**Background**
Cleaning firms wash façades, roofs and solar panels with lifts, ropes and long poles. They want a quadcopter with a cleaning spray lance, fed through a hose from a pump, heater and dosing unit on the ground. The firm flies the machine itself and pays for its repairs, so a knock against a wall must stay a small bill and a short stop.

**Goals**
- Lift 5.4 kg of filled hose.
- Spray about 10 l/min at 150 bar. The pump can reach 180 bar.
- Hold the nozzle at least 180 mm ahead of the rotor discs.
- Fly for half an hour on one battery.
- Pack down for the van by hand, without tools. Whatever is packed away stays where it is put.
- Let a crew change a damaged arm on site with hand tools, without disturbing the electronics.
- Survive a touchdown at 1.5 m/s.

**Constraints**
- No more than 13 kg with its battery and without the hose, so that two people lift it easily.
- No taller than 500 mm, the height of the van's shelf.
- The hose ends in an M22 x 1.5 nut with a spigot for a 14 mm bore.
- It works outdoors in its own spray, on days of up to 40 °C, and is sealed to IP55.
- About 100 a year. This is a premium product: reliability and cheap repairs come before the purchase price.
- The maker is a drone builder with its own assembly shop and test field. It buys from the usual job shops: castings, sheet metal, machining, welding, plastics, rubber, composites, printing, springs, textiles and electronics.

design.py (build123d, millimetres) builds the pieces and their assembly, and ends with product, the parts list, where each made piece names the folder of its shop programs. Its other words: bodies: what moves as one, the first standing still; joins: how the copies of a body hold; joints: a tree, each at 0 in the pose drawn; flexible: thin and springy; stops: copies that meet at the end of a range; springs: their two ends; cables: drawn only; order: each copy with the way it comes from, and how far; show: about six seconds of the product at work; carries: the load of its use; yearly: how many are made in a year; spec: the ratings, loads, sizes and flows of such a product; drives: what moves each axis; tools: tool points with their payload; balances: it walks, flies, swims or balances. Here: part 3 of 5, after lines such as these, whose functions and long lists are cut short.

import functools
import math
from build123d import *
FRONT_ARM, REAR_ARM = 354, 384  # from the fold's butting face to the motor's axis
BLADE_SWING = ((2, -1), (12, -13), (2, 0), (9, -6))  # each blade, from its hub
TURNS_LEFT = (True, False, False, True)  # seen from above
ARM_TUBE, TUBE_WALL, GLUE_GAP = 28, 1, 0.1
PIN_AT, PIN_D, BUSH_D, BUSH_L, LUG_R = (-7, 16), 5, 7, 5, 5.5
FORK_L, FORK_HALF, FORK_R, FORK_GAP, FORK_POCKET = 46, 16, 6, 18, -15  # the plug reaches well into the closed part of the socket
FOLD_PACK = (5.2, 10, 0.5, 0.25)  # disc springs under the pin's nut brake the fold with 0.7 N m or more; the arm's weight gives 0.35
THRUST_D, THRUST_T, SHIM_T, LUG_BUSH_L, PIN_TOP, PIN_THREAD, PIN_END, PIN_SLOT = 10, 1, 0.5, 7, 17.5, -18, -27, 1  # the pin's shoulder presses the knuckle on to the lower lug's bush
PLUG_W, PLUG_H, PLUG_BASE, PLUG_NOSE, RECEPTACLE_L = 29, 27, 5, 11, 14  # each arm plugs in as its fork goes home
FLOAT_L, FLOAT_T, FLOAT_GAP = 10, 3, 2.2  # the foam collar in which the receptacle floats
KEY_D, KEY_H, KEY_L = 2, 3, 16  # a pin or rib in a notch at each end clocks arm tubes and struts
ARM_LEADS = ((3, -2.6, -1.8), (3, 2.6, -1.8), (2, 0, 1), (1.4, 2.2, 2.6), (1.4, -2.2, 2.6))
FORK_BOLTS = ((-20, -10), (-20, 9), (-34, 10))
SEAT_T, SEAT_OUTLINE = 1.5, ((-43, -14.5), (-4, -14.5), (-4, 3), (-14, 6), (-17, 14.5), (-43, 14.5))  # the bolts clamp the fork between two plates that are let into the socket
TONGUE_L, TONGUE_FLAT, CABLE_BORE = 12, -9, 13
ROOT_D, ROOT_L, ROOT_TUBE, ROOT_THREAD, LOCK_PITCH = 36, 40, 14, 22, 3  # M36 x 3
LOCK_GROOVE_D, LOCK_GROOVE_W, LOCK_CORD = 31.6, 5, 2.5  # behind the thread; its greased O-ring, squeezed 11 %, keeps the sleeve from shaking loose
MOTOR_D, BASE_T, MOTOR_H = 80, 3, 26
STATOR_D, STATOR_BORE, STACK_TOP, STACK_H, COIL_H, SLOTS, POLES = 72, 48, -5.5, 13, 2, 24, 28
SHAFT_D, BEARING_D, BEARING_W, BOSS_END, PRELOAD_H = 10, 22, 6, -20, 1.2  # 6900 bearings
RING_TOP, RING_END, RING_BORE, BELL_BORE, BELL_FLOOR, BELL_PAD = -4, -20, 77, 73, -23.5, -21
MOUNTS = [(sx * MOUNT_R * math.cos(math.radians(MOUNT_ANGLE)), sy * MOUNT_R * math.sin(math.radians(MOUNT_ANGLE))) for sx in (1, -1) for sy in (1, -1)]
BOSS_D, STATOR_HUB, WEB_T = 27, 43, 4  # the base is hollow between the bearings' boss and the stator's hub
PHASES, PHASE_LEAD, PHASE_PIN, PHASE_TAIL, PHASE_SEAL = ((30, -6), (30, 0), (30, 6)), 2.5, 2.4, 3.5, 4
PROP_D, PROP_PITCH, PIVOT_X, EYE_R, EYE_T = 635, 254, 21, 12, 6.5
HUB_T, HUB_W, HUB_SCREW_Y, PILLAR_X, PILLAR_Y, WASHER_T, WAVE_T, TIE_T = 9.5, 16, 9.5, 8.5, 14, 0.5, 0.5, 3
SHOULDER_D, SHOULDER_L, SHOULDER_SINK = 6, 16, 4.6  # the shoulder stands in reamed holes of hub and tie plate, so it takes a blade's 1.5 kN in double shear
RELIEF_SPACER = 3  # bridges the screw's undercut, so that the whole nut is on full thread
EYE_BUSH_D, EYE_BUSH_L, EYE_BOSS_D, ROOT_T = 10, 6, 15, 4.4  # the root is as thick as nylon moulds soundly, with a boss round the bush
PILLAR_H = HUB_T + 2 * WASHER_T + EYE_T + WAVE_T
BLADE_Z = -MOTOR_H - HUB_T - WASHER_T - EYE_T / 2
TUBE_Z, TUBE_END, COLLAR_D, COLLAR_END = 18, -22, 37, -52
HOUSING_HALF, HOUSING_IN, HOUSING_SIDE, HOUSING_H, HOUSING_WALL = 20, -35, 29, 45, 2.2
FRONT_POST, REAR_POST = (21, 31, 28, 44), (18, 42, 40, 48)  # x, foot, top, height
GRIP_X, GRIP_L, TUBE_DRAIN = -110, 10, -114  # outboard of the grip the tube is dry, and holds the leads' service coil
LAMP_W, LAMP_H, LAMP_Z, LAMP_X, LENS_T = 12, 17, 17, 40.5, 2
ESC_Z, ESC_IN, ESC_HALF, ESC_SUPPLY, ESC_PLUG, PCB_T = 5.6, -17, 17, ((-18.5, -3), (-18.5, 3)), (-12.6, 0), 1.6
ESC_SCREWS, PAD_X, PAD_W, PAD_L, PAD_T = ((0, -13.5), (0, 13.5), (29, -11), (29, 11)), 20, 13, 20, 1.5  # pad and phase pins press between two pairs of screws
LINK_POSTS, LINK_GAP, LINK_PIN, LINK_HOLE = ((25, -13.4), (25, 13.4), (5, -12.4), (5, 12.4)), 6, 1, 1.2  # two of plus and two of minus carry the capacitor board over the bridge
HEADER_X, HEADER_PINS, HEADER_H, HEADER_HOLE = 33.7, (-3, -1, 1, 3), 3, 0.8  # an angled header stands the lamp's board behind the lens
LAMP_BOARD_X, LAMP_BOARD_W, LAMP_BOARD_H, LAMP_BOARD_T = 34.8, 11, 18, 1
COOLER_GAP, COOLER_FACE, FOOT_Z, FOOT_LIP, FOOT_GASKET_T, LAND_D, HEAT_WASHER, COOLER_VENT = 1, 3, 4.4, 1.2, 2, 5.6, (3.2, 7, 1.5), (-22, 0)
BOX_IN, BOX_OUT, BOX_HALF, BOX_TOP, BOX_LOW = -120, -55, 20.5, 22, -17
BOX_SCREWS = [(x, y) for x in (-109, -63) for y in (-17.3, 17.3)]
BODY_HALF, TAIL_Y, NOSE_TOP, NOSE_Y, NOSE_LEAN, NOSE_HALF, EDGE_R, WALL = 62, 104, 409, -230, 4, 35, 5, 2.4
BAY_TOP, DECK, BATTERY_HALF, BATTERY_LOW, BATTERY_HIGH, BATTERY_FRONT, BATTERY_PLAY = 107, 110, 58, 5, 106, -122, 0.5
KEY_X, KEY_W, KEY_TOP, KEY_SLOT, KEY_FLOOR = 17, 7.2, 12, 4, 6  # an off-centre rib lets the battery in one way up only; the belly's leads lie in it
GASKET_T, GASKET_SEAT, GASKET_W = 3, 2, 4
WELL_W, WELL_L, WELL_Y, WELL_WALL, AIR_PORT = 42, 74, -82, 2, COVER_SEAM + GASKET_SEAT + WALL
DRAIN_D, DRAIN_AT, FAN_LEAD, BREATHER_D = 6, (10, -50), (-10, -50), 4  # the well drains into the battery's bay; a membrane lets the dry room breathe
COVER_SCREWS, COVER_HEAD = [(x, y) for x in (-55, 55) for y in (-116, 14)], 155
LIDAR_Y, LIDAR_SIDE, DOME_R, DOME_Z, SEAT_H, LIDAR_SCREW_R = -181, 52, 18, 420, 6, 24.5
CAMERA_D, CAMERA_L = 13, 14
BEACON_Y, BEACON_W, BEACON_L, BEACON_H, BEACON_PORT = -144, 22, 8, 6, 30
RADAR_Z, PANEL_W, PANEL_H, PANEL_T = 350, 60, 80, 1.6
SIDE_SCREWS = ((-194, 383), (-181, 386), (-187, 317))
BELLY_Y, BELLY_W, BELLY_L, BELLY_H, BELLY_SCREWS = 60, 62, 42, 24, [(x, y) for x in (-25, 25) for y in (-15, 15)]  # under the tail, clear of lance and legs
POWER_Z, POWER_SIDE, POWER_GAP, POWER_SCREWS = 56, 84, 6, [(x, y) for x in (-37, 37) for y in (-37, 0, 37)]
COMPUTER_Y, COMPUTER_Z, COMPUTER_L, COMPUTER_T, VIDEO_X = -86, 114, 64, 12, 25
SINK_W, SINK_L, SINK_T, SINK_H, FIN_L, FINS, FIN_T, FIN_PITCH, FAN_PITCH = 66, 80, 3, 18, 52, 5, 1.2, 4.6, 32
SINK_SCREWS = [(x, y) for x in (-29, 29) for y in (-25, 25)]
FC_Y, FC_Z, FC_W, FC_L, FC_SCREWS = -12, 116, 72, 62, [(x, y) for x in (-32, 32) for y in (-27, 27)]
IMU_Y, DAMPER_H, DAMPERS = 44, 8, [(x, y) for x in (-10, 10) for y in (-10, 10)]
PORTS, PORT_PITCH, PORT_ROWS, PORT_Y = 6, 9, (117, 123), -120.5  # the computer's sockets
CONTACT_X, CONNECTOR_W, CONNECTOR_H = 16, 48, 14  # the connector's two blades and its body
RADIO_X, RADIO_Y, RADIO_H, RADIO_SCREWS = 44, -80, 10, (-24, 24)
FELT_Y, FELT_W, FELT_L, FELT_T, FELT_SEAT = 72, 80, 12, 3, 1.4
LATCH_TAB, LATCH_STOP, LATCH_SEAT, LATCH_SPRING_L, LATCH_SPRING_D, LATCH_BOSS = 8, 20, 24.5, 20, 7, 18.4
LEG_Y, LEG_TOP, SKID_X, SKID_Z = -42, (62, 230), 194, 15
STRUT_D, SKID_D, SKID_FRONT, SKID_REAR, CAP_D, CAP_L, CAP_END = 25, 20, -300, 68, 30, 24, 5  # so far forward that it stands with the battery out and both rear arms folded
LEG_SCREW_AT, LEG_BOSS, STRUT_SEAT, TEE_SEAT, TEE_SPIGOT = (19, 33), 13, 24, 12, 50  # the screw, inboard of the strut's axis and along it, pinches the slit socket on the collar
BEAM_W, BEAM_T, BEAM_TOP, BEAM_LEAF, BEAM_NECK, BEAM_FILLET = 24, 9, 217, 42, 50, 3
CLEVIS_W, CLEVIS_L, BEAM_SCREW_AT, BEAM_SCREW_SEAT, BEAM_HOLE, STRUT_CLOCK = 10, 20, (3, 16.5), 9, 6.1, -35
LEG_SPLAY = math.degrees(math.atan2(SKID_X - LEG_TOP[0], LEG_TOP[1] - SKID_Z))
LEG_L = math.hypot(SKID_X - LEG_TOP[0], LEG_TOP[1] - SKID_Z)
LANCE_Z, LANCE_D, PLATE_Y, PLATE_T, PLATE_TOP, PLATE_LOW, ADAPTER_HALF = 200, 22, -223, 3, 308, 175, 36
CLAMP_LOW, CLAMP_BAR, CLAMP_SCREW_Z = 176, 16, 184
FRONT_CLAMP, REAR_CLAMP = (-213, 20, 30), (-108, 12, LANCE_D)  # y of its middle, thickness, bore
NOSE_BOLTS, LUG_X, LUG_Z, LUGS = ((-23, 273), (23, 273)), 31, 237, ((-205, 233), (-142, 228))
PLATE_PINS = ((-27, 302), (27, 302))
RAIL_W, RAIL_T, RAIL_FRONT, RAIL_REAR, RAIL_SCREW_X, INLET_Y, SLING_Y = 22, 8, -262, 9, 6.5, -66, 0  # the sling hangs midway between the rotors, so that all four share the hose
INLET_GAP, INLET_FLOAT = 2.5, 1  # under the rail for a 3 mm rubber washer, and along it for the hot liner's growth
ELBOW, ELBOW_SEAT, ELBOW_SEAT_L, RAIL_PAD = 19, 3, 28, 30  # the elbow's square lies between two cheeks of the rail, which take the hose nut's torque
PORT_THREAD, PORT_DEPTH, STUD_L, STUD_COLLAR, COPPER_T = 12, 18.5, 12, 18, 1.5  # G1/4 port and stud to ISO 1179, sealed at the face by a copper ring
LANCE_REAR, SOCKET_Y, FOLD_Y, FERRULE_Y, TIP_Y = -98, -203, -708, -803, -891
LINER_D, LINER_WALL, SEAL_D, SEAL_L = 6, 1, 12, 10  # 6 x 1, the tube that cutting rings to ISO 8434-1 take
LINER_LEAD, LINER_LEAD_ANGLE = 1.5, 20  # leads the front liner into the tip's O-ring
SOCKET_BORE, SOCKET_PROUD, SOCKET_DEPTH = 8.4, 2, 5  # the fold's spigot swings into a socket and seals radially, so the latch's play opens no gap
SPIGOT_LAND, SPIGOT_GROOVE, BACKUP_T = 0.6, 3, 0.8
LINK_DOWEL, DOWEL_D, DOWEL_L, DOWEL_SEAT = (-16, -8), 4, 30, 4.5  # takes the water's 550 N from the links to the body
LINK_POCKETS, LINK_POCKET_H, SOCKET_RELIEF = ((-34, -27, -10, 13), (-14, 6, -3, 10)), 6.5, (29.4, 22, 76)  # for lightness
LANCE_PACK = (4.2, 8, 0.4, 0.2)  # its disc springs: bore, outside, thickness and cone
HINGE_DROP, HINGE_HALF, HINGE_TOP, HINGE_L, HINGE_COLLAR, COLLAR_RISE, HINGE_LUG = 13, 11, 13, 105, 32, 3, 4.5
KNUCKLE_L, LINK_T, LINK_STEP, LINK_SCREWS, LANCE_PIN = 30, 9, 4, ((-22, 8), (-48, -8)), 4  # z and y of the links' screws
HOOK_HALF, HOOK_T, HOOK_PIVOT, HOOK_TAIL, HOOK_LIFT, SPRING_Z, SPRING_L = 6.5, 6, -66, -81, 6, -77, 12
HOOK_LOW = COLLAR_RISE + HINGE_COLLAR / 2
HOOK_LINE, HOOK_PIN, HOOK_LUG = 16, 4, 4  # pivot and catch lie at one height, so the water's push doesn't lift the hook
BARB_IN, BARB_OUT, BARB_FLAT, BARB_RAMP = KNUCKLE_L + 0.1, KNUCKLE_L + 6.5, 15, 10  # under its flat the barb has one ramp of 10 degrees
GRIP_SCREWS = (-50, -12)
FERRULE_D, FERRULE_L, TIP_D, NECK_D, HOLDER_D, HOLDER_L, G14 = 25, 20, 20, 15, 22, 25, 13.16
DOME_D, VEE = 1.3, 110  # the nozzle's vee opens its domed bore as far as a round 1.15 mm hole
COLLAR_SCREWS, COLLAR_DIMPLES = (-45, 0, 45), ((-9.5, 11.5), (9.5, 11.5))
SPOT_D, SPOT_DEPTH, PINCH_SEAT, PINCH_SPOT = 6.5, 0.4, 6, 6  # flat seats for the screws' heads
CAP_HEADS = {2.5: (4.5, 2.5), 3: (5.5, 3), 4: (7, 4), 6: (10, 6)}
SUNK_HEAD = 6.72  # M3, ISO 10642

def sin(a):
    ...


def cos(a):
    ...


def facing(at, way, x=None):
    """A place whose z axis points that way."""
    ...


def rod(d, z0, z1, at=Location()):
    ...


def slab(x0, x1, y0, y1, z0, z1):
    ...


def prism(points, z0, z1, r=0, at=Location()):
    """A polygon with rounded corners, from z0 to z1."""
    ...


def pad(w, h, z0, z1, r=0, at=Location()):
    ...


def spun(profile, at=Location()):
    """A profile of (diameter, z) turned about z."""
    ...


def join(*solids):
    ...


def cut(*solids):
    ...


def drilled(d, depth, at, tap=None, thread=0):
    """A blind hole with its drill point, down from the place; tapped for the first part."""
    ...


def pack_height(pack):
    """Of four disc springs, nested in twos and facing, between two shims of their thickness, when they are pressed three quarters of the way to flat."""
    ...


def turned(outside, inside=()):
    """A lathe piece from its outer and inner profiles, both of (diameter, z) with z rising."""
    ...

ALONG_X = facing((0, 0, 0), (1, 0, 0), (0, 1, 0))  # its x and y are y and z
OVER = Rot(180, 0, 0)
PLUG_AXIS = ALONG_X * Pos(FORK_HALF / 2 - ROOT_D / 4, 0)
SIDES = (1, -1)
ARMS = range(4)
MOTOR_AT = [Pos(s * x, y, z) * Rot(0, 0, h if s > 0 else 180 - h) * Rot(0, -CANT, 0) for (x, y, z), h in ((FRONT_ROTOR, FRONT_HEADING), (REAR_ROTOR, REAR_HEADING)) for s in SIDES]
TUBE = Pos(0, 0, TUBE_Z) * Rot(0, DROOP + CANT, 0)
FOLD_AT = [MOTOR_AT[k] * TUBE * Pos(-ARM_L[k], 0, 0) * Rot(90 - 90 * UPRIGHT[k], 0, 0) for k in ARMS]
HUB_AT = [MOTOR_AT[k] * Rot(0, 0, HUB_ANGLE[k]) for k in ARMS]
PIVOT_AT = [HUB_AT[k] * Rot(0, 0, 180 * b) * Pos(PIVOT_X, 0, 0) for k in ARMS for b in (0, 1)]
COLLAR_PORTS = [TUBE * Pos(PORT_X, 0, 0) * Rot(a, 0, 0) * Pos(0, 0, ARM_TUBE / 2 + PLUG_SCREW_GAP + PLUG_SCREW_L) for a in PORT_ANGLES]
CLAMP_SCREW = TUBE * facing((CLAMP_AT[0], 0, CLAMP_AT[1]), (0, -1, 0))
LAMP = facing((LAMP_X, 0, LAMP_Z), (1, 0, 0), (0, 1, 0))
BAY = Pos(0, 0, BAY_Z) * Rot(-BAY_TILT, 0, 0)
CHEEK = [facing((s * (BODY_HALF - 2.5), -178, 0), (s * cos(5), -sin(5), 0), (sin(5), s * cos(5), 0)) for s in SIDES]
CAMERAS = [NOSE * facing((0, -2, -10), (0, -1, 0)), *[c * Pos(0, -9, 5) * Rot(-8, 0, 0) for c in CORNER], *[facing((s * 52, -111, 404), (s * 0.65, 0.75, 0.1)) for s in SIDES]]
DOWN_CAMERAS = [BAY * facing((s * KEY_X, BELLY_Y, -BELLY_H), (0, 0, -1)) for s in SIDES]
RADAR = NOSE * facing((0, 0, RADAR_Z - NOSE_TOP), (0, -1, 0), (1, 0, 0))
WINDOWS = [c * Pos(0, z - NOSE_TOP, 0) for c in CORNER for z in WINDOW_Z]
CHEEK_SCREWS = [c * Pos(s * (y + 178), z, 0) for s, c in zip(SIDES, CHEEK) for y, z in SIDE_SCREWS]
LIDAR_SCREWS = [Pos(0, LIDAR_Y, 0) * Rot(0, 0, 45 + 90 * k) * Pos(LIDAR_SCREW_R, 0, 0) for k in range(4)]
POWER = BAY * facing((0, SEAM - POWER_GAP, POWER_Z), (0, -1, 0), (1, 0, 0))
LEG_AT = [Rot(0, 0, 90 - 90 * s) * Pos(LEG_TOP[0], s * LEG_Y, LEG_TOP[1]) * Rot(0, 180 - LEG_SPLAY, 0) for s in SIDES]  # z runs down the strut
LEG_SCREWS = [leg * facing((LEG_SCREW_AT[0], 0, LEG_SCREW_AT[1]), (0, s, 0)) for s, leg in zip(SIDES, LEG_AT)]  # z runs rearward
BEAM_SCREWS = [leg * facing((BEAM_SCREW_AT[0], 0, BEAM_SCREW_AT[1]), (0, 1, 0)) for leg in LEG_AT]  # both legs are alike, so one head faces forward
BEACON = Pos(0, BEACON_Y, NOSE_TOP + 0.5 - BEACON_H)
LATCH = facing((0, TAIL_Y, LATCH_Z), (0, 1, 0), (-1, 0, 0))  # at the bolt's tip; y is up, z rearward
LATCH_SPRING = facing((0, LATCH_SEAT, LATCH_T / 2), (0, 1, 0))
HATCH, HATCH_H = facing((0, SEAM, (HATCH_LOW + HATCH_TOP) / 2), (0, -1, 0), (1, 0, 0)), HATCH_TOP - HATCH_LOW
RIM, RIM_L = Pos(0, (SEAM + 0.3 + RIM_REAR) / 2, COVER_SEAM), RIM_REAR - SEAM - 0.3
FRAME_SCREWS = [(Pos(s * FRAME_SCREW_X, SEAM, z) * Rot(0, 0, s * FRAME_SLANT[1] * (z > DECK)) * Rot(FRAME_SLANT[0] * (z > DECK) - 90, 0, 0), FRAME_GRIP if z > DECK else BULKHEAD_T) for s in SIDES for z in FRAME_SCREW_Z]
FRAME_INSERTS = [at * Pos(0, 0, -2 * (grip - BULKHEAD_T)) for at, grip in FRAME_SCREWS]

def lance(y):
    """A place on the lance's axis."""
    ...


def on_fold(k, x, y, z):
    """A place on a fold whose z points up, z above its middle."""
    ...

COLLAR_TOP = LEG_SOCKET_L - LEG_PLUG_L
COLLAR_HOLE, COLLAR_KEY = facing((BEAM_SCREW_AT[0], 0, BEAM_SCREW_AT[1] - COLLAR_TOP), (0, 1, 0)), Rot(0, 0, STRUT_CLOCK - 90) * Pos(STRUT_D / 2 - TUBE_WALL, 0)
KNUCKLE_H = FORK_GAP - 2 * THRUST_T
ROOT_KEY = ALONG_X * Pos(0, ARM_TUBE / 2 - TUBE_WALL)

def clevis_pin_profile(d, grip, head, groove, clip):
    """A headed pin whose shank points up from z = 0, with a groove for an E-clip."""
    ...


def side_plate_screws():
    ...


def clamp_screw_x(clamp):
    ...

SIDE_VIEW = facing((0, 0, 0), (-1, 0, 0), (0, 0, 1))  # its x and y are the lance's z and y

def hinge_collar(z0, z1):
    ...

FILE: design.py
def make_hinge_knuckle():
    """The front half of the lance's fold."""
    half = HINGE_HALF - 0.05
    with BuildPart() as knuckle:
        with BuildSketch(Plane(SIDE_VIEW)) as side:
            with Locations((0, -HINGE_DROP)):
                Rectangle(11, HINGE_DROP + HINGE_TOP, align=(Align.MIN, Align.MIN))
                Circle(HINGE_LUG)
            fillet([v for v in side.vertices() if v.X < 10 and v.Y < 0], 5)
        extrude(amount=half, both=True)
        cut(slab(-20, 20, HINGE_LUG - HINGE_DROP, 20, -10, 0), slab(-20, 20, -30, -HINGE_DROP, HINGE_LUG, 20))
        join(hinge_collar(11, KNUCKLE_L))
        cut(rod(LANCE_D + GLUE_GAP, 13, KNUCKLE_L), rod(LINER_D + 0.5, 0, KNUCKLE_L), rod(SEAL_D + 0.1, 0, SEAL_L), rod(LANCE_PIN, -20, 20, SIDE_VIEW * Pos(0, -HINGE_DROP)))
        cut(rod(10, HINGE_HALF - pack_height(LANCE_PACK), half, SIDE_VIEW * Pos(0, -HINGE_DROP)))  # the seat of the friction springs
        cut(*[drilled(2.5, 1.5, Pos(x, y, KNUCKLE_L)) for x, y in COLLAR_DIMPLES], *[drilled(3, 1, facing((s * HINGE_COLLAR / 2, COLLAR_RISE, KNUCKLE_L - 8), (s, 0, 0))) for s in SIDES])
    return knuckle.part


def side_link(hand):
    """Seen from the side, x forward; z = 0 lies on the hinge's body."""
    low = -HINGE_DROP - HINGE_LUG
    with BuildPart() as link:
        with BuildSketch() as flat:
            Polygon((-57, -HINGE_DROP), (-12, -HINGE_DROP), (-5, low), (10, low), (10, HOOK_LOW), (-30, HOOK_LOW), (-36, HOOK_LOW - 3), (-57, HOOK_LOW - 3), align=None)
            fillet([v for v in flat.vertices() if v.X > 9 and v.Y > 0], 9)
            fillet([v for v in flat.vertices() if v.Y < 0 or v.X < -20], 4)
            with Locations((0, -HINGE_DROP)):
                Circle(LANCE_PIN / 2, mode=Mode.SUBTRACT)
            with Locations(*LINK_SCREWS):
                Circle(2.1, mode=Mode.SUBTRACT)
        extrude(amount=hand * LINK_T)
        cut(slab(-60, -36, -30, 30, hand * LINK_STEP, hand * LINK_T), pad(22, 30, 0, hand * LINK_STEP, 3.2, Pos(-5, HOOK_LOW + 9)))
        cut(drilled(DOWEL_D - 0.2, DOWEL_SEAT + 1.5, facing((*LINK_DOWEL, 0), (0, 0, -hand)), DOWEL_D + 0.02, DOWEL_SEAT + 1))
        cut(*[pad(x1 - x0, y1 - y0, 0, hand * LINK_POCKET_H, 3.2, Pos((x0 + x1) / 2, (y0 + y1) / 2)) for x0, x1, y0, y1 in LINK_POCKETS])
    return link.part


def make_left_link():
    return side_link(-1)


def make_right_link():
    return side_link(1)


def lance_pin_profile():
    return clevis_pin_profile(LANCE_PIN, 2 * (HINGE_HALF + LINK_T) + 0.1, 6, 3.2, 0.7)


def make_lance_pin():
    return turned(lance_pin_profile())

def make_latch_hook():
    """Seen from the side, x forward. The knuckle lifts its barb as the lance is opened out, and the spring drops it behind the collar."""
    top, low = HOOK_LOW + HOOK_T, HOOK_LINE - HOOK_LUG
    toe = BARB_IN + (BARB_FLAT - low) * sin(BARB_RAMP) / cos(BARB_RAMP)
    with BuildPart() as hook:
        with BuildSketch() as side:
            Polygon((HOOK_TAIL, HOOK_LOW), (BARB_IN, HOOK_LOW), (BARB_IN, BARB_FLAT), (toe, low), (BARB_OUT - 1, low), (BARB_OUT, low + 1), (BARB_OUT, HOOK_LOW + 1), (BARB_OUT - 4, top), (HOOK_TAIL + 3, top), (HOOK_TAIL, top - 3), align=None)
            with Locations((HOOK_PIVOT, low)):
                RectangleRounded(2 * HOOK_LUG, top - low - 1, HOOK_LUG - 0.5, align=(Align.CENTER, Align.MIN))
            fillet([v for v in side.vertices() if abs(v.Y - HOOK_LOW) < 0.01 and abs(v.X - HOOK_PIVOT) < HOOK_LUG + 1], 3.2)
            with Locations((HOOK_PIVOT, HOOK_LINE)):
                Circle(HOOK_PIN / 2 + 0.015, mode=Mode.SUBTRACT)
        extrude(amount=HOOK_HALF, both=True)
        cut(*[rod(2.5, HOOK_LOW, top, facing((x, 0, 0), (0, 1, 0))) for x in GRIP_SCREWS])
    return hook.part


def make_latch_grip():
    """The wings by which a finger lifts the hook."""
    with BuildPart() as grip:
        add(prism([(-8, -57), (8, -57), (HINGE_HALF - 0.5, -20), (HINGE_HALF - 0.5, -1), (-HINGE_HALF + 0.5, -1), (-HINGE_HALF + 0.5, -20)], -HOOK_LOW, -HINGE_TOP - 0.5, 2, facing((0, 0, 0), (0, -1, 0), (1, 0, 0))))
        join(*[slab(s * (HOOK_HALF + 0.2), s * (HINGE_HALF - 1), HOOK_LOW, HOOK_LOW + 2, -18, -4) for s in SIDES])
        cut(*[spun([(0, 0), (5, 0), (5, HINGE_TOP + 3.5), (2.8, HINGE_TOP + 3.5), (2.8, 30), (0, 30)], facing((0, 0, z), (0, 1, 0))) for z in GRIP_SCREWS])
    return grip.part


def seal_gland_profiles():
    """The spigot, brazed on the rear liner; z = 0 is the fold's face. Its neck and nose are thinner than its land, so that it can swing about the pin."""
    rear, shoulder, nose, bore = -SEAL_L - SOCKET_PROUD, -SOCKET_PROUD - 0.2, SPIGOT_LAND + SPIGOT_GROOVE, LINER_D - 2 * LINER_WALL
    outside = [(SEAL_D - 1, rear), (SEAL_D, rear + 0.5), (SEAL_D, shoulder), (7, shoulder), (7, 0), (SOCKET_BORE - 0.08, 0), (SOCKET_BORE - 0.08, SPIGOT_LAND), (LINER_D, SPIGOT_LAND), (LINER_D, nose), (7.1, nose), (7.1, nose + 0.6), (6.3, nose + 1)]
    return outside, [(LINER_D + 0.1, rear), (LINER_D + 0.1, -SOCKET_DEPTH), (bore, -SOCKET_DEPTH), (bore, nose + 1)]


def seal_seat_profiles():
    """The socket, brazed on the front liner, and bonded into the knuckle while the fold is shut on the spigot."""
    bore = LINER_D - 2 * LINER_WALL
    return ([(SEAL_D - 0.6, -SOCKET_PROUD), (SEAL_D, 0.3 - SOCKET_PROUD), (SEAL_D, SEAL_L - 0.5), (SEAL_D - 1, SEAL_L)],
            [(SOCKET_BORE + 0.9, -SOCKET_PROUD), (SOCKET_BORE, 1.2 - SOCKET_PROUD), (SOCKET_BORE, SOCKET_DEPTH), (bore, SOCKET_DEPTH), (bore, SOCKET_DEPTH + 1), (LINER_D + 0.1, SOCKET_DEPTH + 1), (LINER_D + 0.1, SEAL_L)])


def make_seal_gland():
    return turned(*seal_gland_profiles())


def make_seal_seat():
    return turned(*seal_seat_profiles())


def plain_tube(d, wall, length):
    with BuildPart() as tube:
        with BuildSketch():
            Circle(d / 2)
            Circle(d / 2 - wall, mode=Mode.SUBTRACT)
        extrude(amount=length)
    return tube.part


REAR_LINER_L = INLET_Y - 8 - FOLD_Y - SOCKET_DEPTH
FRONT_LINER_L = FOLD_Y - SOCKET_DEPTH - 1 - FERRULE_Y + FERRULE_L + 12


def make_rear_liner():
    return plain_tube(LINER_D, LINER_WALL, REAR_LINER_L)


def front_liner_profile():
    return [(LINER_D, 0), (LINER_D, FRONT_LINER_L - LINER_LEAD), (LINER_D - 2 * LINER_LEAD * sin(LINER_LEAD_ANGLE) / cos(LINER_LEAD_ANGLE), FRONT_LINER_L)]


def make_front_liner():
    return turned(front_liner_profile(), [(LINER_D - 2 * LINER_WALL, z) for z in (0, FRONT_LINER_L)])


def tip_ferrule_profiles():
    """Bonded over the tube's end; the tip adapter screws into its wall, M12 x 1."""
    return [(FERRULE_D - 1, 0), (FERRULE_D, 0.5), (FERRULE_D, FERRULE_L - 1), (FERRULE_D - 2, FERRULE_L)], [(LANCE_D + GLUE_GAP + 1, 0), (LANCE_D + GLUE_GAP, 0.5), (LANCE_D + GLUE_GAP, 12), (12, 12), (12, FERRULE_L)]


def make_tip_ferrule():
    return turned(*tip_ferrule_profiles())


NECK_END = FERRULE_Y - FERRULE_L - TIP_Y - HOLDER_L


def tip_adapter_profiles():
    """z = 0 is the ferrule's face. An O-ring in its bore seals on the liner, one in its G1/4 end on the nozzle."""
    outside = [(11, -8), (12, -7.5), (12, -2), (10.6, -2), (10.6, 0), (TIP_D - 1, 0), (TIP_D, 0.5), (TIP_D, 24), (TIP_D - 2, 25), (NECK_D, 25), (NECK_D, NECK_END), (11.2, NECK_END), (11.2, NECK_END + 2.65), (G14, NECK_END + 2.65), (G14, NECK_END + 9), (G14 - 2, NECK_END + 10)]
    return outside, [(7.1, -8), (6.1, -7.5), (6.1, 3), (8.4, 3), (8.4, 5), (6.1, 5), (6.1, 13), (5, 13), (5, NECK_END + 8.85), (9, NECK_END + 8.85), (9, NECK_END + 10)]


def make_tip_adapter():
    return turned(*tip_adapter_profiles())


def nozzle_holder_profiles():
    """Screws onto the adapter, G1/4, and draws the nozzle against it."""
    outside = [(HOLDER_D - 2, 0.3), (HOLDER_D, 1.3), (HOLDER_D, HOLDER_L - 1), (HOLDER_D - 2, HOLDER_L)]
    return outside, [(G14, 0.3), (G14, 10), (11.8, 10), (11.8, 16), (8.2, 16), (8.2, 18), (17, HOLDER_L)]


def make_nozzle_holder():
    return turned(*nozzle_holder_profiles())


STUD_Z = INLET_GAP + RAIL_T - ELBOW_SEAT - COPPER_T


def inlet_union_profiles():
    """A G1/4 stud with its sealing collar above, M22 x 1.5 with a 14 mm bore for the hose's spigot below; z = 0 is the flange's upper face"""
    top = STUD_Z + STUD_L
    outside = [(20, -20), (22, -19), (22, -8), (19.6, -8), (19.6, -5), (28, -5), (28, 0), (STUD_COLLAR, 0), (STUD_COLLAR, STUD_Z), (11.2, STUD_Z), (11.2, STUD_Z + 2.65), (G14, STUD_Z + 2.65), (G14, top - 1), (G14 - 2, top)]
    return outside, [(15.5, -20), (14, -19), (14, -6), (7, -6), (7, top)]


def make_inlet_union():
    with BuildPart() as union:
        add(turned(*inlet_union_profiles()))
        cut(*[slab(s * 12, s * 20, -20, 20, -5, 0) for s in SIDES])
    return union.part


def make_hook_spring():
    return plain_tube(4, 0.5, SPRING_L)


# ---------------------------------------------------------------- Bought parts
def make_screw(d, length, heads):
    head, high = heads[d]
    top = head * 0.9 if heads is CAP_HEADS else head * 0.5
    with BuildPart() as screw:
        add(spun([(0, -length), (d * 0.75, -length), (d, -length + 0.12 * d), (d, 0), (head, 0), (head, high * (0.9 if heads is CAP_HEADS else 0.3)), (top, high), (0, high)]))
        with BuildSketch(Plane.XY.offset(high)):
            RegularPolygon(0.4 * d if heads is CAP_HEADS else 0.33 * d, 6)
        extrude(amount=-high * 0.55, mode=Mode.SUBTRACT)
    return screw.part


def make_sunk_screw(length):
    """M3; z = 0 is the head's top."""
    with BuildPart() as screw:
        add(spun([(0, -length), (2.4, -length), (3, 0.3 - length), (3, (3 - SUNK_HEAD) / 2), (SUNK_HEAD, 0), (0, 0)]))
        with BuildSketch():
            RegularPolygon(1, 6, major_radius=False)
        extrude(amount=-1.3, mode=Mode.SUBTRACT)
    return screw.part


def make_shoulder_screw():
    """ISO 7379; z = 0 is the shoulder's end."""
    shank, head = SHOULDER_D - 0.03, SHOULDER_L + 4.5
    with BuildPart() as screw:
        add(spun([(0, -9.5), (4, -9.5), (5, -9), (5, -2.4), (3.86, -2.4), (3.86, 0), (shank, 0), (shank, SHOULDER_L - 2), (5.6, SHOULDER_L - 2), (5.6, SHOULDER_L), (10, SHOULDER_L), (10, head - 0.4), (9.2, head), (0, head)]))
        with BuildSketch(Plane.XY.offset(head)):
            RegularPolygon(1.5, 6, major_radius=False)
        extrude(amount=-2.4, mode=Mode.SUBTRACT)
    return screw.part


def make_ring(bore, d, z0, z1):
    return turned([(d, z0), (d, z1)], [(bore, z0), (bore, z1)])


def make_nut(d, flats, high, collar=0):
    """With a collar, it has a nylon insert."""
    with BuildPart() as nut:
        with BuildSketch():
            RegularPolygon(flats / 2, 6, major_radius=False)
        extrude(amount=high)
        if collar:
            join(spun([(0, high), (flats - 0.5, high), (flats - 1.6, high + collar), (0, high + collar)]))
        cut(rod(d, 0, high + collar))
    return nut.part


def make_clip(groove, d, thick):
    with BuildPart() as clip:
        with BuildSketch():
            Circle(d / 2)
            Circle(groove / 2, mode=Mode.SUBTRACT)
            Rectangle(d, 0.8 * groove, align=(Align.MIN, Align.CENTER), mode=Mode.SUBTRACT)
        extrude(amount=thick)
    return clip.part


def make_circlip():
    with BuildPart() as ring:
        with BuildSketch():
            with Locations((0, 0.35)):
                Circle(6.25)
            with Locations((0, -5.4)):
                RectangleRounded(8.4, 4.6, 1)
            Circle(4.8, mode=Mode.SUBTRACT)
            Rectangle(2.4, 10, align=(Align.CENTER, Align.MAX), mode=Mode.SUBTRACT)
            with Locations((-2.7, -6.2), (2.7, -6.2)):
                Circle(0.75, mode=Mode.SUBTRACT)
        extrude(amount=1)
    return ring.part


def make_wave_spring(bore, d, thick, gap):
    """Three waves, drawn 0.1 into each side of the gap that they press apart."""
    wave = (gap + 0.2 - thick) / 2
    rim = lambda r: Edge.make_spline([(r * cos(10 * i), r * sin(10 * i), wave - 0.1 + wave * cos(30 * i)) for i in range(36)], periodic=True)
    with BuildPart() as washer:
        extrude(Face.make_surface_from_curves(rim(bore / 2), rim(d / 2)), amount=thick, dir=(0, 0, 1))
    return washer.part


def make_grommet(length):
    """Lines a cable bore of the fold, so that the leads slide; z = 0 is under its lip"""
    return turned([(CABLE_BORE + 0.04, 0.05 - length), (CABLE_BORE + 0.04, 0), (CABLE_BORE + 3, 0), (CABLE_BORE + 3, 1.5)], [(CABLE_BORE - 1, 0.05 - length), (CABLE_BORE - 2, 1 - length), (CABLE_BORE - 2, 0.5), (CABLE_BORE, 1.5)])


def make_harness_grip():
    """Drawn free. Squeezed into the tube by nearly the thickness of its wall, it closes on each lead, takes the fold's pull and keeps water from the controller"""
    with BuildPart() as grip:
        add(rod(ARM_TUBE - 0.1, 0, GRIP_L))
        cut(*[rod(d, 0, GRIP_L, Pos(y, z)) for d, y, z in ARM_LEADS[:4]])
    return grip.part


def plug_nose(play, z0, z1):
    """One side is narrower, so that it goes in one way only."""
    return prism([(-10 - play, -9 - play), (10 + play, -6 - play), (10 + play, 6 + play), (-10 - play, 9 + play)], z0, z1, 3 + play)


def make_arm_plug():
    """z = 0 is the fork's tail."""
    with BuildPart() as plug:
        add(pad(PLUG_W - 0.1, PLUG_H - 0.1, 0, PLUG_BASE, 5.95))
        join(plug_nose(0, -PLUG_NOSE, 0))
        chamfer(plug.faces().sort_by(Axis.Z)[0].edges(), 1)
    return plug.part


def make_arm_receptacle():
    with BuildPart() as receptacle:
        add(pad(PLUG_W - 0.1, PLUG_H - 0.1, -RECEPTACLE_L - 0.5, -0.5, 5.95))
        cut(plug_nose(0.05, -PLUG_NOSE - 0.5, 0))
    return receptacle.part


def make_lamp_header():
    """z = 0 is the controller's upper face."""
    with BuildPart() as header:
        add(pad(2, 8, 0, 2))
        for y in HEADER_PINS:
            join(pad(0.5, 0.5, -PCB_T - 0.8, HEADER_H, 0, Pos(0, y)), slab(-0.25, LAMP_BOARD_X + LAMP_BOARD_T + 0.8 - HEADER_X, y - 0.25, y + 0.25, HEADER_H - 0.25, HEADER_H + 0.25))
    return header.part


def make_link_post():
    return turned([(LINK_PIN, -PCB_T - 0.4), (LINK_PIN, 0), (2, 0), (2, LINK_GAP), (LINK_PIN, LINK_GAP), (LINK_PIN, LINK_GAP + PCB_T + 0.4)])


def make_phase_socket():
    return turned([(PHASE_TAIL - 0.04, 0), (PHASE_TAIL - 0.04, PCB_T), (4.2, PCB_T), (4.2, 6)], [(PHASE_PIN, 0), (PHASE_PIN, 6)])


def make_phase_seal():
    """Drawn free, and so into the cooler's hole; z = 0 is under its lip."""
    low = COOLER_GAP - COOLER_FACE
    return turned([(PHASE_SEAL + 0.3, low), (PHASE_SEAL + 0.3, 0), (PHASE_SEAL + 1.2, 0), (PHASE_SEAL + 1.2, 1.2)], [(PHASE_LEAD, low), (PHASE_LEAD, 1.2)])


def make_lug_bush():
    return turned([(BUSH_D, THRUST_T - LUG_BUSH_L), (BUSH_D, 0), (THRUST_D, 0), (THRUST_D, THRUST_T - 0.3), (THRUST_D - 0.6, THRUST_T)], [(PIN_D, THRUST_T - LUG_BUSH_L), (PIN_D, THRUST_T)])


def make_spring_pin():
    with BuildPart() as pin:
        add(turned([(KEY_D - 0.4, 0), (KEY_D, 0.45), (KEY_D, KEY_L - 0.45), (KEY_D - 0.4, KEY_L)], [(KEY_D - 0.8, 0), (KEY_D - 0.8, KEY_L)]))
        cut(slab(-0.12, 0.12, -KEY_D, 0, 0, KEY_L))
    return pin.part


def make_keyed_tube(d, length, holes=()):
    """Both ends are notched in one plane. An arm has a drain below; a front arm has a hole above it too, for the box's lead."""
    with BuildPart() as tube:
        add(plain_tube(d, TUBE_WALL, length))
        cut(*[slab(-KEY_D / 2 - 0.025, KEY_D / 2 + 0.025, -d, d, z - KEY_H - 0.5, z + KEY_H + 0.5) for z in (0, length)])
        for s in holes:
            cut(rod(3, 0, d, facing((0, 0, length + TUBE_DRAIN - TUBE_END), (0, s, 0))))
    return tube.part


def make_skid():
    with BuildPart() as tube:
        add(plain_tube(SKID_D, TUBE_WALL, SKID_L))
        cut(rod(KEY_D, 0, SKID_D, facing((0, 0, LEG_Y - SKID_FRONT - CAP_END), (1, 0, 0))))
    return tube.part


def make_outer_race():
    return turned([(BEARING_D, 0), (BEARING_D, BEARING_W)], [(18.4, 0), (18.4, 0.3), (13.9, 0.3), (13.9, BEARING_W - 0.3), (18.4, BEARING_W - 0.3), (18.4, BEARING_W)])


def make_o_ring(bore, cord):
    with BuildPart() as ring:
        Torus((bore + cord) / 2, cord / 2)
    return ring.part


def make_stator():
    with BuildPart() as stator:
        with BuildSketch(Plane.XY.offset(STACK_TOP)):
            Circle(STATOR_BORE / 2 + 2.5)
            with PolarLocations((STATOR_D + STATOR_BORE) / 4, SLOTS):
                Rectangle((STATOR_D - STATOR_BORE) / 2 - 0.2, 3.2)
            Circle(STATOR_BORE / 2, mode=Mode.SUBTRACT)
        extrude(amount=-STACK_H)
        with BuildSketch(Plane.XY.offset(STACK_TOP + COIL_H)):  # the coils
            with PolarLocations(30.8, SLOTS):
                Rectangle(7.6, 6.4)
        extrude(amount=-STACK_H - 2 * COIL_H)
    return stator.part


def make_magnet_ring():
    with BuildPart() as ring:
        add(make_ring(RING_BORE, MOTOR_D, RING_END, RING_TOP))
        with BuildSketch(Plane.XY.offset(STACK_TOP)):
            with PolarLocations(STATOR_D / 2 + 1.7, POLES):
                Rectangle(2.4, 6.6)
        extrude(amount=-STACK_H)
    return ring.part


def make_block(w, h, high, r=1):
    with BuildPart() as block:
        with BuildSketch():
            RectangleRounded(w, h, r)
        extrude(amount=high)
    return block.part


def make_antenna(size):
    return turned([(size[0], 0), (size[0], size[1] - 2), (size[0] - 4, size[1])])


def make_camera():
    """z = 0 is its rim."""
    return turned([(CAMERA_D, -CAMERA_L), (CAMERA_D, -0.5), (CAMERA_D - 1, 0), (9, 0), (9, -0.8), (7, 0), (3.5, 0.7), (0, 0.8)], [(0, -CAMERA_L)])


def make_lidar_body():
    top = NOSE_TOP - WALL
    with BuildPart() as body:
        add(pad(LIDAR_SIDE, LIDAR_SIDE, top - 26, top - GASKET_SEAT, 5))
        join(pad(LIDAR_SIDE - 2 * GASKET_W - 0.4, LIDAR_SIDE - 2 * GASKET_W - 0.4, top - GASKET_SEAT, top, 1))
        cut(*[slab(s * 23, s * 27, y - 1.2, y + 1.2, top - 22, top - 4) for s in SIDES for y in range(-12, 13, 6)])
        join(rod(2 * DOME_R + 6, top, DOME_Z - 2.5))
        cut(*[rod(2.5, top - 7, top, Pos(0, -LIDAR_Y) * at) for at in LIDAR_SCREWS])
    return body.part


def make_lidar_dome():
    with BuildPart() as dome:
        with Locations((0, 0, DOME_Z)):
            Sphere(DOME_R)
        cut(slab(-30, 30, -30, 30, 0, DOME_Z - 2.5))
    return dome.part


def make_radar():
    with BuildPart() as radar:
        add(pad(48, 50, 0, 8, 2))
        join(pad(12, 64, 0, 2, 2))
        cut(*[rod(2.6, 0, 2, Pos(0, y)) for y in (-29, 29)])
    return radar.part


def make_side_radar(s):
    with BuildPart() as radar:
        add(pad(21, 78, -WALL - 7, -WALL, 2, Pos(s * -9.5, 352)))
        cut(*[rod(2.5, -WALL - 6, 0, Pos(s * (y + 178), z)) for y, z in SIDE_SCREWS])
    return radar.part


def make_battery():
    """Drawn in the bay's frame; its tail lies just inside the fuselage's."""
    with BuildPart() as battery:
        add(pad(2 * BATTERY_HALF, BATTERY_HIGH - BATTERY_LOW, -120, -BATTERY_FRONT, 4, facing((0, 0, (BATTERY_LOW + BATTERY_HIGH) / 2), (0, -1, 0), (1, 0, 0))))
        cut(BAY.inverse() * slab(-70, 70, TAIL_Y - BATTERY_PLAY, 200, 0, 500), BAY.inverse() * pad(CONNECTOR_W + 1, CONNECTOR_H + 1, -24, 0, 1, POWER))
        cut(*[BAY.inverse() * pad(1.56, 11, -34, 0, 0, POWER * Pos(s * CONTACT_X, 0)) for s in SIDES])  # its sockets for plus and minus
        cut(*[slab(s * (BATTERY_HALF - 1.5), s * 70, y, y + 12, 20, 92) for s in SIDES for y in range(-100, 70, 20)])  # ribbed case
        cut(slab(KEY_X - KEY_W / 2 - 0.7, KEY_X + KEY_W / 2 + 0.7, BATTERY_FRONT, 120, 0, KEY_TOP + 0.7))  # the groove for the bay's rib
        grip = BAY.inverse() * facing((0, TAIL_Y, 245), (0, 1, 0), (-1, 0, 0))
        cut(pad(80, 28, -26, 1, 6, grip), pad(80, 48, -26, -6, 6, grip * Pos(0, 10)), BAY.inverse() * rod(12, -1.5, 1, facing((-44, TAIL_Y, 288), (0, 1, 0))))  # four fingers hook behind the handle's lip; power button
    return battery.part


def make_battery_connector():
    with BuildPart() as connector:
        add(pad(CONNECTOR_W, CONNECTOR_H, 0, 22, 1))
        join(pad(CONNECTOR_W + 10, CONNECTOR_H + 10, 0, POWER_GAP - GASKET_SEAT, 5))
        join(*[pad(1.5, 10, 22, 32, 0, Pos(s * CONTACT_X, 0)) for s in SIDES])
    return connector.part


def port_x(i):
    return PORT_PITCH * ((PORTS - 1) / 2 - i)


def make_computer():
    with BuildPart() as computer:
        add(pad(SINK_W, COMPUTER_L, 0, COMPUTER_T, 2))
        join(*[slab(port_x(i) - 3, port_x(i) + 3, PORT_Y - COMPUTER_Y, 0, z - COMPUTER_Z - 2, z - COMPUTER_Z + 2) for i in range(PORTS) for z in PORT_ROWS])
        join(slab(BEACON_PORT - 2.5, BEACON_PORT + 2.5, PORT_Y - COMPUTER_Y, 0, PORT_ROWS[1] - COMPUTER_Z - 2, PORT_ROWS[1] - COMPUTER_Z + 2))
        join(*[slab(x - 3, x + 3, 0, COMPUTER_L / 2 + 1, 3, 11) for x in (0, VIDEO_X)])  # sockets for the flight controller and for video
        cut(*[rod(3.4, 0, COMPUTER_T, Pos(x, y)) for x, y in SINK_SCREWS])
    return computer.part


def make_radio():
    with BuildPart() as radio:
        add(pad(20, 40, 0, RADIO_H, 2))
        join(pad(10, 55, 0, 1.5, 2))
        cut(*[rod(2.6, 0, 2, Pos(0, y)) for y in RADIO_SCREWS])
    return radio.part


def make_fan_frame():
    with BuildPart() as frame:
        add(pad(40, 40, 0, 10, 3.4))
        cut(rod(37.4, 0, 10), *[rod(3.5, 0, 10, Pos(s * FAN_PITCH / 2, t * FAN_PITCH / 2)) for s in SIDES for t in SIDES])
        join(rod(21, 0, 2), *[Rot(0, 0, 120 * i) * slab(9, 19.5, -1.9, 1.9, 0, 2) for i in range(3)])
    return frame.part


def make_fan_rotor():
    with BuildPart() as rotor:
        add(rod(21, 2.4, 9.5))
        join(*[Rot(0, 0, 360 / 7 * i) * Pos(0, 0, 6) * Rot(35, 0, 0) * slab(9, 17.6, -4.5, 4.5, -0.4, 0.4) for i in range(7)])
    return rotor.part


def make_inlet_elbow():
    """In the lance's frame: a cutting ring for the liner in front, a G1/4 port below."""
    low, down = CLAMP_LOW - ELBOW_SEAT - LANCE_Z, facing((0, 0, 0), (0, 1, 0))
    with BuildPart() as elbow:
        add(slab(-ELBOW / 2, ELBOW / 2, low, 6, -ELBOW / 2, ELBOW / 2))
        join(rod(12, ELBOW / 2, 14), prism([(8 * cos(60 * i), 8 * sin(60 * i)) for i in range(6)], 14, 24))
        cut(rod(LINER_D, 8, 24), rod(4, -2, 8), rod(7, low, 2, down), rod(11.8, low, low + PORT_DEPTH, down), rod(G14, low, low + PORT_THREAD, down))
    return elbow.part


def make_nozzle():
    """A flat-fan tip: a vee cuts into the domed end of its bore. A key in its cross slot holds the fan level while the holder is tightened."""
    apex = 8
    with BuildPart() as nozzle:
        add(turned([(11.6, 0), (11.6, 6), (8, 6), (8, 11)], [(4, 0), (4, 5), (DOME_D, 6.5), (DOME_D, apex), (0, apex), (0, 11)]))
        with Locations((0, 0, apex)):
            Sphere(DOME_D / 2, mode=Mode.SUBTRACT)
        cut(prism([(0, apex), (1.5, apex + 1.5 * cos(VEE / 2) / sin(VEE / 2)), (1.5, 12), (-1.5, 12), (-1.5, apex + 1.5 * cos(VEE / 2) / sin(VEE / 2))], -5, 5, 0, ALONG_X))
    return nozzle.part


def make_spring_pack(pack):
    """Disc springs between two shims; drawn free, and so into both faces that they press apart."""
    bore, d, thick, cone = pack
    low, high = -0.75 * cone, pack_height(pack) + 0.75 * cone
    return spun([(d, low), (d, low + 3 * thick), (bore + 1.2, (low + high) / 2), (d, high - 3 * thick), (d, high), (bore, high), (bore, high - thick), (d - 1.2, high - thick), (bore, high - thick - cone),
                 (bore, low + thick + cone), (d - 1.2, low + thick), (bore, low + thick), (bore, low)])


def make_dowel(d, length):
    return turned([(d - 0.5, 0), (d, 0.6), (d, length - 0.6), (d - 0.5, length)])


# ---------------------------------------------------------------- Places of all copies
SINK = BAY * Pos(0, COMPUTER_Y, COMPUTER_Z + COMPUTER_T)
FAN = SINK * Pos(0, 0, SINK_H + 10) * OVER
FAN_SCREWS = [(s * FAN_PITCH / 2, t * FAN_PITCH / 2) for s in SIDES for t in SIDES]
CONTROLLER = BAY * Pos(0, FC_Y, FC_Z)
BEARINGS = [at * Pos(0, 0, z) for at in MOTOR_AT for z in (-BEARING_W, BOSS_END)]
BLADE_AT = [at * Pos(0, 0, BLADE_Z) * Rot(0, 0, BLADE_SWING[j // 2][j % 2]) for j, at in enumerate(PIVOT_AT)]
TIE_Z, SHOULDER_Z = -MOTOR_H - PILLAR_H - TIE_T, -MOTOR_H - SHOULDER_SINK - SHOULDER_L
LANCE_FOLD, TIP = lance(FOLD_Y), lance(FERRULE_Y - FERRULE_L)
LANCE_SIDE, INLET = LANCE_FOLD * SIDE_VIEW, Pos(0, INLET_Y, CLAMP_LOW - RAIL_T - INLET_GAP)
FRONT_TUBE_L, REAR_TUBE_L = FRONT_ARM + TUBE_END - ROOT_TUBE, REAR_ARM + TUBE_END - ROOT_TUBE
STRUT_L, SKID_L = LEG_L - TEE_SEAT - (COLLAR_TOP + STRUT_SEAT), SKID_REAR - SKID_FRONT - 2 * CAP_END
REAR_LANCE_L, FRONT_LANCE_L = LANCE_REAR - FOLD_Y - HINGE_L + 20, FOLD_Y - 13 - FERRULE_Y + 12


def on_plate(x, z, out):
    return facing((x, PLATE_Y - out, z), (0, -1, 0))


def on_side(s, y, z, out):
    return facing((s * (ADAPTER_HALF + out), y, z), (s, 0, 0))


def at_lugs(out):
    return [*[on_plate(s * LUG_X, LUG_Z, out) for s in SIDES], *[on_side(s, y, z, out) for s in SIDES for y, z in LUGS]]


AT = {
    # Fuselage
    "Nose shell": [Location()],
    "Battery frame": [BAY],
    "Top cover": [BAY],
    "Nose gasket": [BAY * HATCH * Pos(0, 0, -GASKET_SEAT)],
    "Cover gasket": [BAY * RIM * Pos(0, 0, GASKET_SEAT - GASKET_T)],
    "Well gasket": [SINK * Pos(0, WELL_Y - COMPUTER_Y, SINK_T)],
    "Connector gasket": [POWER * OVER * Pos(0, 0, POWER_GAP - GASKET_SEAT)],
    "Lidar gasket": [Pos(0, LIDAR_Y, NOSE_TOP - WALL - GASKET_SEAT)],
    "Breather": [BAY * Pos(0, FC_Y, DECK)],
    "Radar cover": [RADAR * Pos(0, 0, 0.4 - PANEL_T)],
    "Corner window": [w * Pos(0, 0, -LENS_T - 1) for w in WINDOWS],
    "Belly cover": [BAY * Pos(0, BELLY_Y)],
    "Belly screw": [BAY * Pos(x, BELLY_Y + y, -4) * OVER for x, y in BELLY_SCREWS],
    "Frame insert": [BAY * at for at in FRAME_INSERTS],
    "Frame screw": [BAY * at * Pos(0, 0, grip) for at, grip in FRAME_SCREWS],
    "Cover screw": [BAY * Pos(x, y, COVER_HEAD) for x, y in COVER_SCREWS],
    "Lidar body": [Pos(0, LIDAR_Y)],
    "Lidar dome": [Pos(0, LIDAR_Y)],
    "Lidar screw": [at * Pos(0, 0, NOSE_TOP + 1) for at in LIDAR_SCREWS],
    "Camera": [at * Pos(0, 0, -1) for at in (*CAMERAS, *DOWN_CAMERAS)],
    "Beacon": [BEACON],
    "Front radar": [RADAR * Pos(0, 0, -11)],
    "Radar screw": [RADAR * Pos(0, y, -9) for y in (-29, 29)],
    "Left radar": [CHEEK[0]],
    "Right radar": [CHEEK[1]],
    "Cheek screw": CHEEK_SCREWS,
    "Power board": [POWER],
    "Battery connector": [POWER * OVER],
    "Power board screw": [POWER * Pos(x, y, PCB_T) for x, y in POWER_SCREWS],
    "Computer": [BAY * Pos(0, COMPUTER_Y, COMPUTER_Z)],
    "Heat sink": [SINK],
    "Deck insert": [BAY * Pos(x, COMPUTER_Y + y, COMPUTER_Z) for x, y in SINK_SCREWS],
    "Sink screw": [SINK * Pos(x, y, SINK_T) for x, y in SINK_SCREWS],
    "Drain tube": [BAY * Pos(*DRAIN_AT, BAY_TOP)],
    "Fan grommet": [SINK * Pos(FAN_LEAD[0], FAN_LEAD[1] - COMPUTER_Y)],
    "Fan frame": [FAN],
    "Fan rotor": [FAN],
    "Fan screw": [SINK * Pos(x, y, SINK_H + 10) for x, y in FAN_SCREWS],
    "Flight controller": [CONTROLLER],
    "Controller screw": [CONTROLLER * Pos(x, y, PCB_T) for x, y in FC_SCREWS],
    "Damper": [BAY * Pos(x, IMU_Y + y, DECK) for x, y in DAMPERS],
    "Inertial module": [BAY * Pos(0, IMU_Y, DECK + DAMPER_H)],
    "Radio": [BAY * Pos(RADIO_X, RADIO_Y, COMPUTER_Z)],
    "Radio pad": [BAY * Pos(RADIO_X, RADIO_Y, COMPUTER_Z + RADIO_H)],
    "Satellite receiver": [BAY * Pos(-RADIO_X, RADIO_Y, COMPUTER_Z)],
    "Radio screw": [BAY * Pos(s * RADIO_X, RADIO_Y + y, COMPUTER_Z + 1.5) for s in SIDES for y in RADIO_SCREWS],
    "Battery": [BAY],
    "Battery felt": [BAY * Pos(0, FELT_Y, BAY_TOP + FELT_SEAT - FELT_T)],
    "Battery latch": [LATCH],
    "Latch spring": [LATCH * LATCH_SPRING],
    "Latch screw": [LATCH * Pos(0, LATCH_STOP, LATCH_BOSS)],
    # Landing gear
    "Leg collar": [leg * Pos(0, 0, COLLAR_TOP) for leg in LEG_AT],

    "Leg beam": [Pos(0, LEG_Y, BEAM_TOP) * Rot(90, 0, 0)],
    "Beam screw": [at * Pos(0, 0, BEAM_SCREW_SEAT) for at in BEAM_SCREWS],
    "Leg insert": [at * OVER * Pos(0, 0, LEG_BOSS) for at in LEG_SCREWS],
    "Leg washer": [at * Pos(0, 0, LEG_BOSS) for at in LEG_SCREWS],
    "Leg screw": [at * Pos(0, 0, LEG_BOSS + 0.8) for at in LEG_SCREWS],
    "Strut": [leg * Pos(0, 0, LEG_L - TEE_SEAT - STRUT_L) * Rot(0, 0, STRUT_CLOCK) for leg in LEG_AT],
    "Strut key": [leg * COLLAR_KEY * Pos(0, 0, COLLAR_TOP + STRUT_SEAT + KEY_H - KEY_L) for leg in LEG_AT],
    "Skid tee": [leg * Pos(0, 0, LEG_L) for leg in LEG_AT],
    "Skid": [facing((s * SKID_X, SKID_FRONT + CAP_END, SKID_Z), (0, 1, 0), (s * sin(LEG_SPLAY), 0, -cos(LEG_SPLAY))) for s in SIDES],
    "Skid pin": [leg * Pos(0, 0, LEG_L + SKID_D / 2 + 3.4 - KEY_L) for leg in LEG_AT],
    "Skid cap": [facing((s * SKID_X, y, SKID_Z), (0, way, 0)) for s in SIDES for y, way in ((SKID_FRONT, 1), (SKID_REAR, -1))],
    # Arms
    "Hinge fork": FOLD_AT,
    "Seat plate": [at * Pos(0, 0, z) for at in FOLD_AT for z in (FORK_HALF, -FORK_HALF - SEAT_T)],
    "Fork bolt": [on_fold(k, x, y, FORK_HALF + SEAT_T) for k in ARMS for x, y in FORK_BOLTS],
    "Fork nut": [on_fold(k, x, y, -FORK_HALF - SEAT_T) * OVER for k in ARMS for x, y in FORK_BOLTS],
    "Hinge pin": [on_fold(k, *PIN_AT, 0) for k in ARMS],
    "Hinge nut": [on_fold(k, *PIN_AT, -FORK_HALF - pack_height(FOLD_PACK)) * OVER for k in ARMS],
    "Hinge shim": [on_fold(k, *PIN_AT, KNUCKLE_H / 2) for k in ARMS],
    "Lug bush": [on_fold(k, *PIN_AT, -FORK_GAP / 2) for k in ARMS],
    "Arm root": FOLD_AT,
    "Hinge bush": [at * Pos(*PIN_AT) * turn * Pos(0, 0, KNUCKLE_H / 2 - 0.1) for at in FOLD_AT for turn in (Location(), OVER)],
    "Fold spring": [on_fold(k, *PIN_AT, -FORK_HALF) * OVER for k in ARMS],
    "Root key": [at * ROOT_KEY * Pos(0, 0, ROOT_TUBE + KEY_H - KEY_L) for at in FOLD_AT],
    "Arm plug": [at * PLUG_AXIS * Pos(0, 0, -FORK_L) for at in FOLD_AT],
    "Arm receptacle": [at * PLUG_AXIS * Pos(0, 0, -FORK_L) for at in FOLD_AT],
    "Receptacle collar": [at * PLUG_AXIS * Pos(0, 0, -FORK_L - FLOAT_L - 3) for at in FOLD_AT],
    "Fork grommet": [at * Pos(FORK_POCKET, 0) * ALONG_X * OVER for at in FOLD_AT],
    "Root grommet": [at * Pos(ROOT_TUBE, 0) * ALONG_X for at in FOLD_AT],
    "Harness grip": [at * TUBE * Pos(GRIP_X, 0) * ALONG_X for at in MOTOR_AT],
    "Lock ring": [at * Pos(ROOT_THREAD - LOCK_GROOVE_W / 2, 0) * ALONG_X for at in FOLD_AT],
    "Lock sleeve": [at * ALONG_X for at in FOLD_AT],
    "Front arm tube": [at * TUBE * Pos(ROOT_TUBE - FRONT_ARM, 0) * ALONG_X for at in MOTOR_AT[:2]],
    "Rear arm tube": [at * TUBE * Pos(ROOT_TUBE - REAR_ARM, 0) * ALONG_X for at in MOTOR_AT[2:]],
    "Front housing": MOTOR_AT[:2],
    "Rear housing": MOTOR_AT[2:],
    "Front post": [at * Pos(FRONT_POST[0], 0, HOUSING_H) for at in MOTOR_AT[:2]],
    "Rear post": [at * Pos(REAR_POST[0], 0, HOUSING_H) for at in MOTOR_AT[2:]],
    "Front antenna": [at * Pos(FRONT_POST[0], 0, HOUSING_H + 3) for at in MOTOR_AT[:2]],
    "Rear antenna": [at * Pos(REAR_POST[0], 0, HOUSING_H + 3) for at in MOTOR_AT[2:]],
    "Lamp lens": [at * LAMP * Pos(0, 0, -LENS_T) for at in MOTOR_AT],
    "Clamp insert": [at * CLAMP_SCREW * OVER * Pos(0, 0, 8) for at in MOTOR_AT],
    "Clamp screw": [at * CLAMP_SCREW * Pos(0, 0, 8) for at in MOTOR_AT],
    "Collar insert": [at * port for at in MOTOR_AT for port in COLLAR_PORTS],
    "Collar screw": [at * port for at in MOTOR_AT for port in COLLAR_PORTS],
    "Box top": [at * TUBE for at in MOTOR_AT[:2]],
    "Box bottom": [at * TUBE for at in MOTOR_AT[:2]],
    "Box antenna": [at * TUBE * Pos(-85.5, 0, BOX_TOP - 6) for at in MOTOR_AT[:2]],
    "Box screw": [at * TUBE * Pos(x, y, 3.5) for at in MOTOR_AT[:2] for x, y in BOX_SCREWS],
    "Motor controller": [at * Pos(0, 0, ESC_Z) for at in MOTOR_AT],
    "Phase socket": [at * Pos(x, y, ESC_Z) for at in MOTOR_AT for x, y in PHASES],
    "Link post": [at * Pos(x, y, ESC_Z + PCB_T) for at in MOTOR_AT for x, y in LINK_POSTS],
    "Capacitor board": [at * Pos(0, 0, ESC_Z + PCB_T + LINK_GAP) for at in MOTOR_AT],
    "Lamp header": [at * Pos(HEADER_X, 0, ESC_Z + PCB_T) for at in MOTOR_AT],
    "Lamp board": [at * facing((LAMP_BOARD_X, 0, ESC_Z + PCB_T + HEADER_H), (1, 0, 0), (0, 1, 0)) for at in MOTOR_AT],
    "Driver screw": [at * Pos(x, y, ESC_Z) * OVER for at in MOTOR_AT for x, y in ESC_SCREWS],
    "Thermal pad": [at * Pos(PAD_X, 0, FOOT_Z) for at in MOTOR_AT],
    "Cooler": MOTOR_AT,
    "Housing gasket": [at * Pos(0, 0, COOLER_FACE) for at in MOTOR_AT],
    "Housing vent": [at * Pos(*COOLER_VENT, COOLER_FACE) for at in MOTOR_AT],
    "Phase seal": [at * Pos(x, y, COOLER_FACE) for at in MOTOR_AT for x, y in PHASES],
    "Heat washer": [at * Pos(x, y) for at in MOTOR_AT for x, y in MOUNTS],
    # Motors and propellers
    "Motor insert": [at * Pos(x, y, FOOT_Z) * OVER for at in MOTOR_AT for x, y in MOUNTS],
    "Motor screw": [at * Pos(x, y, -WEB_T) * OVER for at in MOTOR_AT for x, y in MOUNTS],
    "Motor base": MOTOR_AT,
    "Stator": MOTOR_AT,
    "Preload washer": [at * Pos(0, 0, -BEARING_W - PRELOAD_H) for at in MOTOR_AT],
    "Outer race": BEARINGS,
    "Inner race": BEARINGS,
    "Motor bell": HUB_AT,
    "Magnet ring": HUB_AT,
    "Motor shaft": HUB_AT,
    "Circlip": [at * Pos(0, 0, 0.02) for at in HUB_AT],
    "Prop hub": [at * Pos(0, 0, -MOTOR_H) for at in HUB_AT],
    "Hub screw": [at * Pos(0, s * HUB_SCREW_Y, TIE_Z) * OVER for at in HUB_AT for s in SIDES],
    "Right blade": [at for j, at in enumerate(BLADE_AT) if not TURNS_LEFT[j // 2]],
    "Left blade": [at for j, at in enumerate(BLADE_AT) if TURNS_LEFT[j // 2]],
    "Blade bush": [at * Pos(0, 0, -EYE_BUSH_L / 2) for at in BLADE_AT],
    "Blade washer": [at * Pos(0, 0, z) for at in PIVOT_AT for z in (BLADE_Z + EYE_T / 2, BLADE_Z - EYE_T / 2 - WASHER_T)],
    "Blade spring": [at * Pos(0, 0, TIE_Z + TIE_T) for at in PIVOT_AT],
    "Tie plate": [at * Pos(0, 0, TIE_Z) for at in HUB_AT],
    "Blade screw": [at * Pos(0, 0, SHOULDER_Z) for at in PIVOT_AT],
    "Blade spacer": [at * Pos(0, 0, SHOULDER_Z) * OVER for at in PIVOT_AT],
    "Blade nut": [at * Pos(0, 0, SHOULDER_Z - RELIEF_SPACER) * OVER for at in PIVOT_AT],
    # Lance adapter
    "Adapter plate": [Pos(0, PLATE_Y) * Rot(90, 0, 0)],
    "Side plate": [Pos(x, 0) * ALONG_X for x in (ADAPTER_HALF, -ADAPTER_HALF - PLATE_T)],
    "Nose insert": [on_plate(x, z, 0) for x, z in NOSE_BOLTS],
    "Nose bolt": [on_plate(x, z, PLATE_T) for x, z in NOSE_BOLTS],
    "Plate top screw": [on_plate(x, z, PLATE_T) for x, z in PLATE_PINS],
    "Lug insert": at_lugs(0),
    "Lug screw": at_lugs(PLATE_T),
    "Adapter screw": [*[on_plate(s * LUG_X, CLAMP_SCREW_Z, PLATE_T) for s in SIDES], *[on_side(s, y, z, PLATE_T) for s in SIDES for y, z in side_plate_screws()[2:]]],
    "Front clamp": [lance(FRONT_CLAMP[0])],
    "Rear clamp": [lance(REAR_CLAMP[0])],
    "Pinch screw": [Pos(clamp_screw_x(c), c[0], LANCE_Z + PINCH_SEAT) for c in (FRONT_CLAMP, REAR_CLAMP)],
    "Lance rail": [Pos(0, 0, CLAMP_LOW - RAIL_T)],
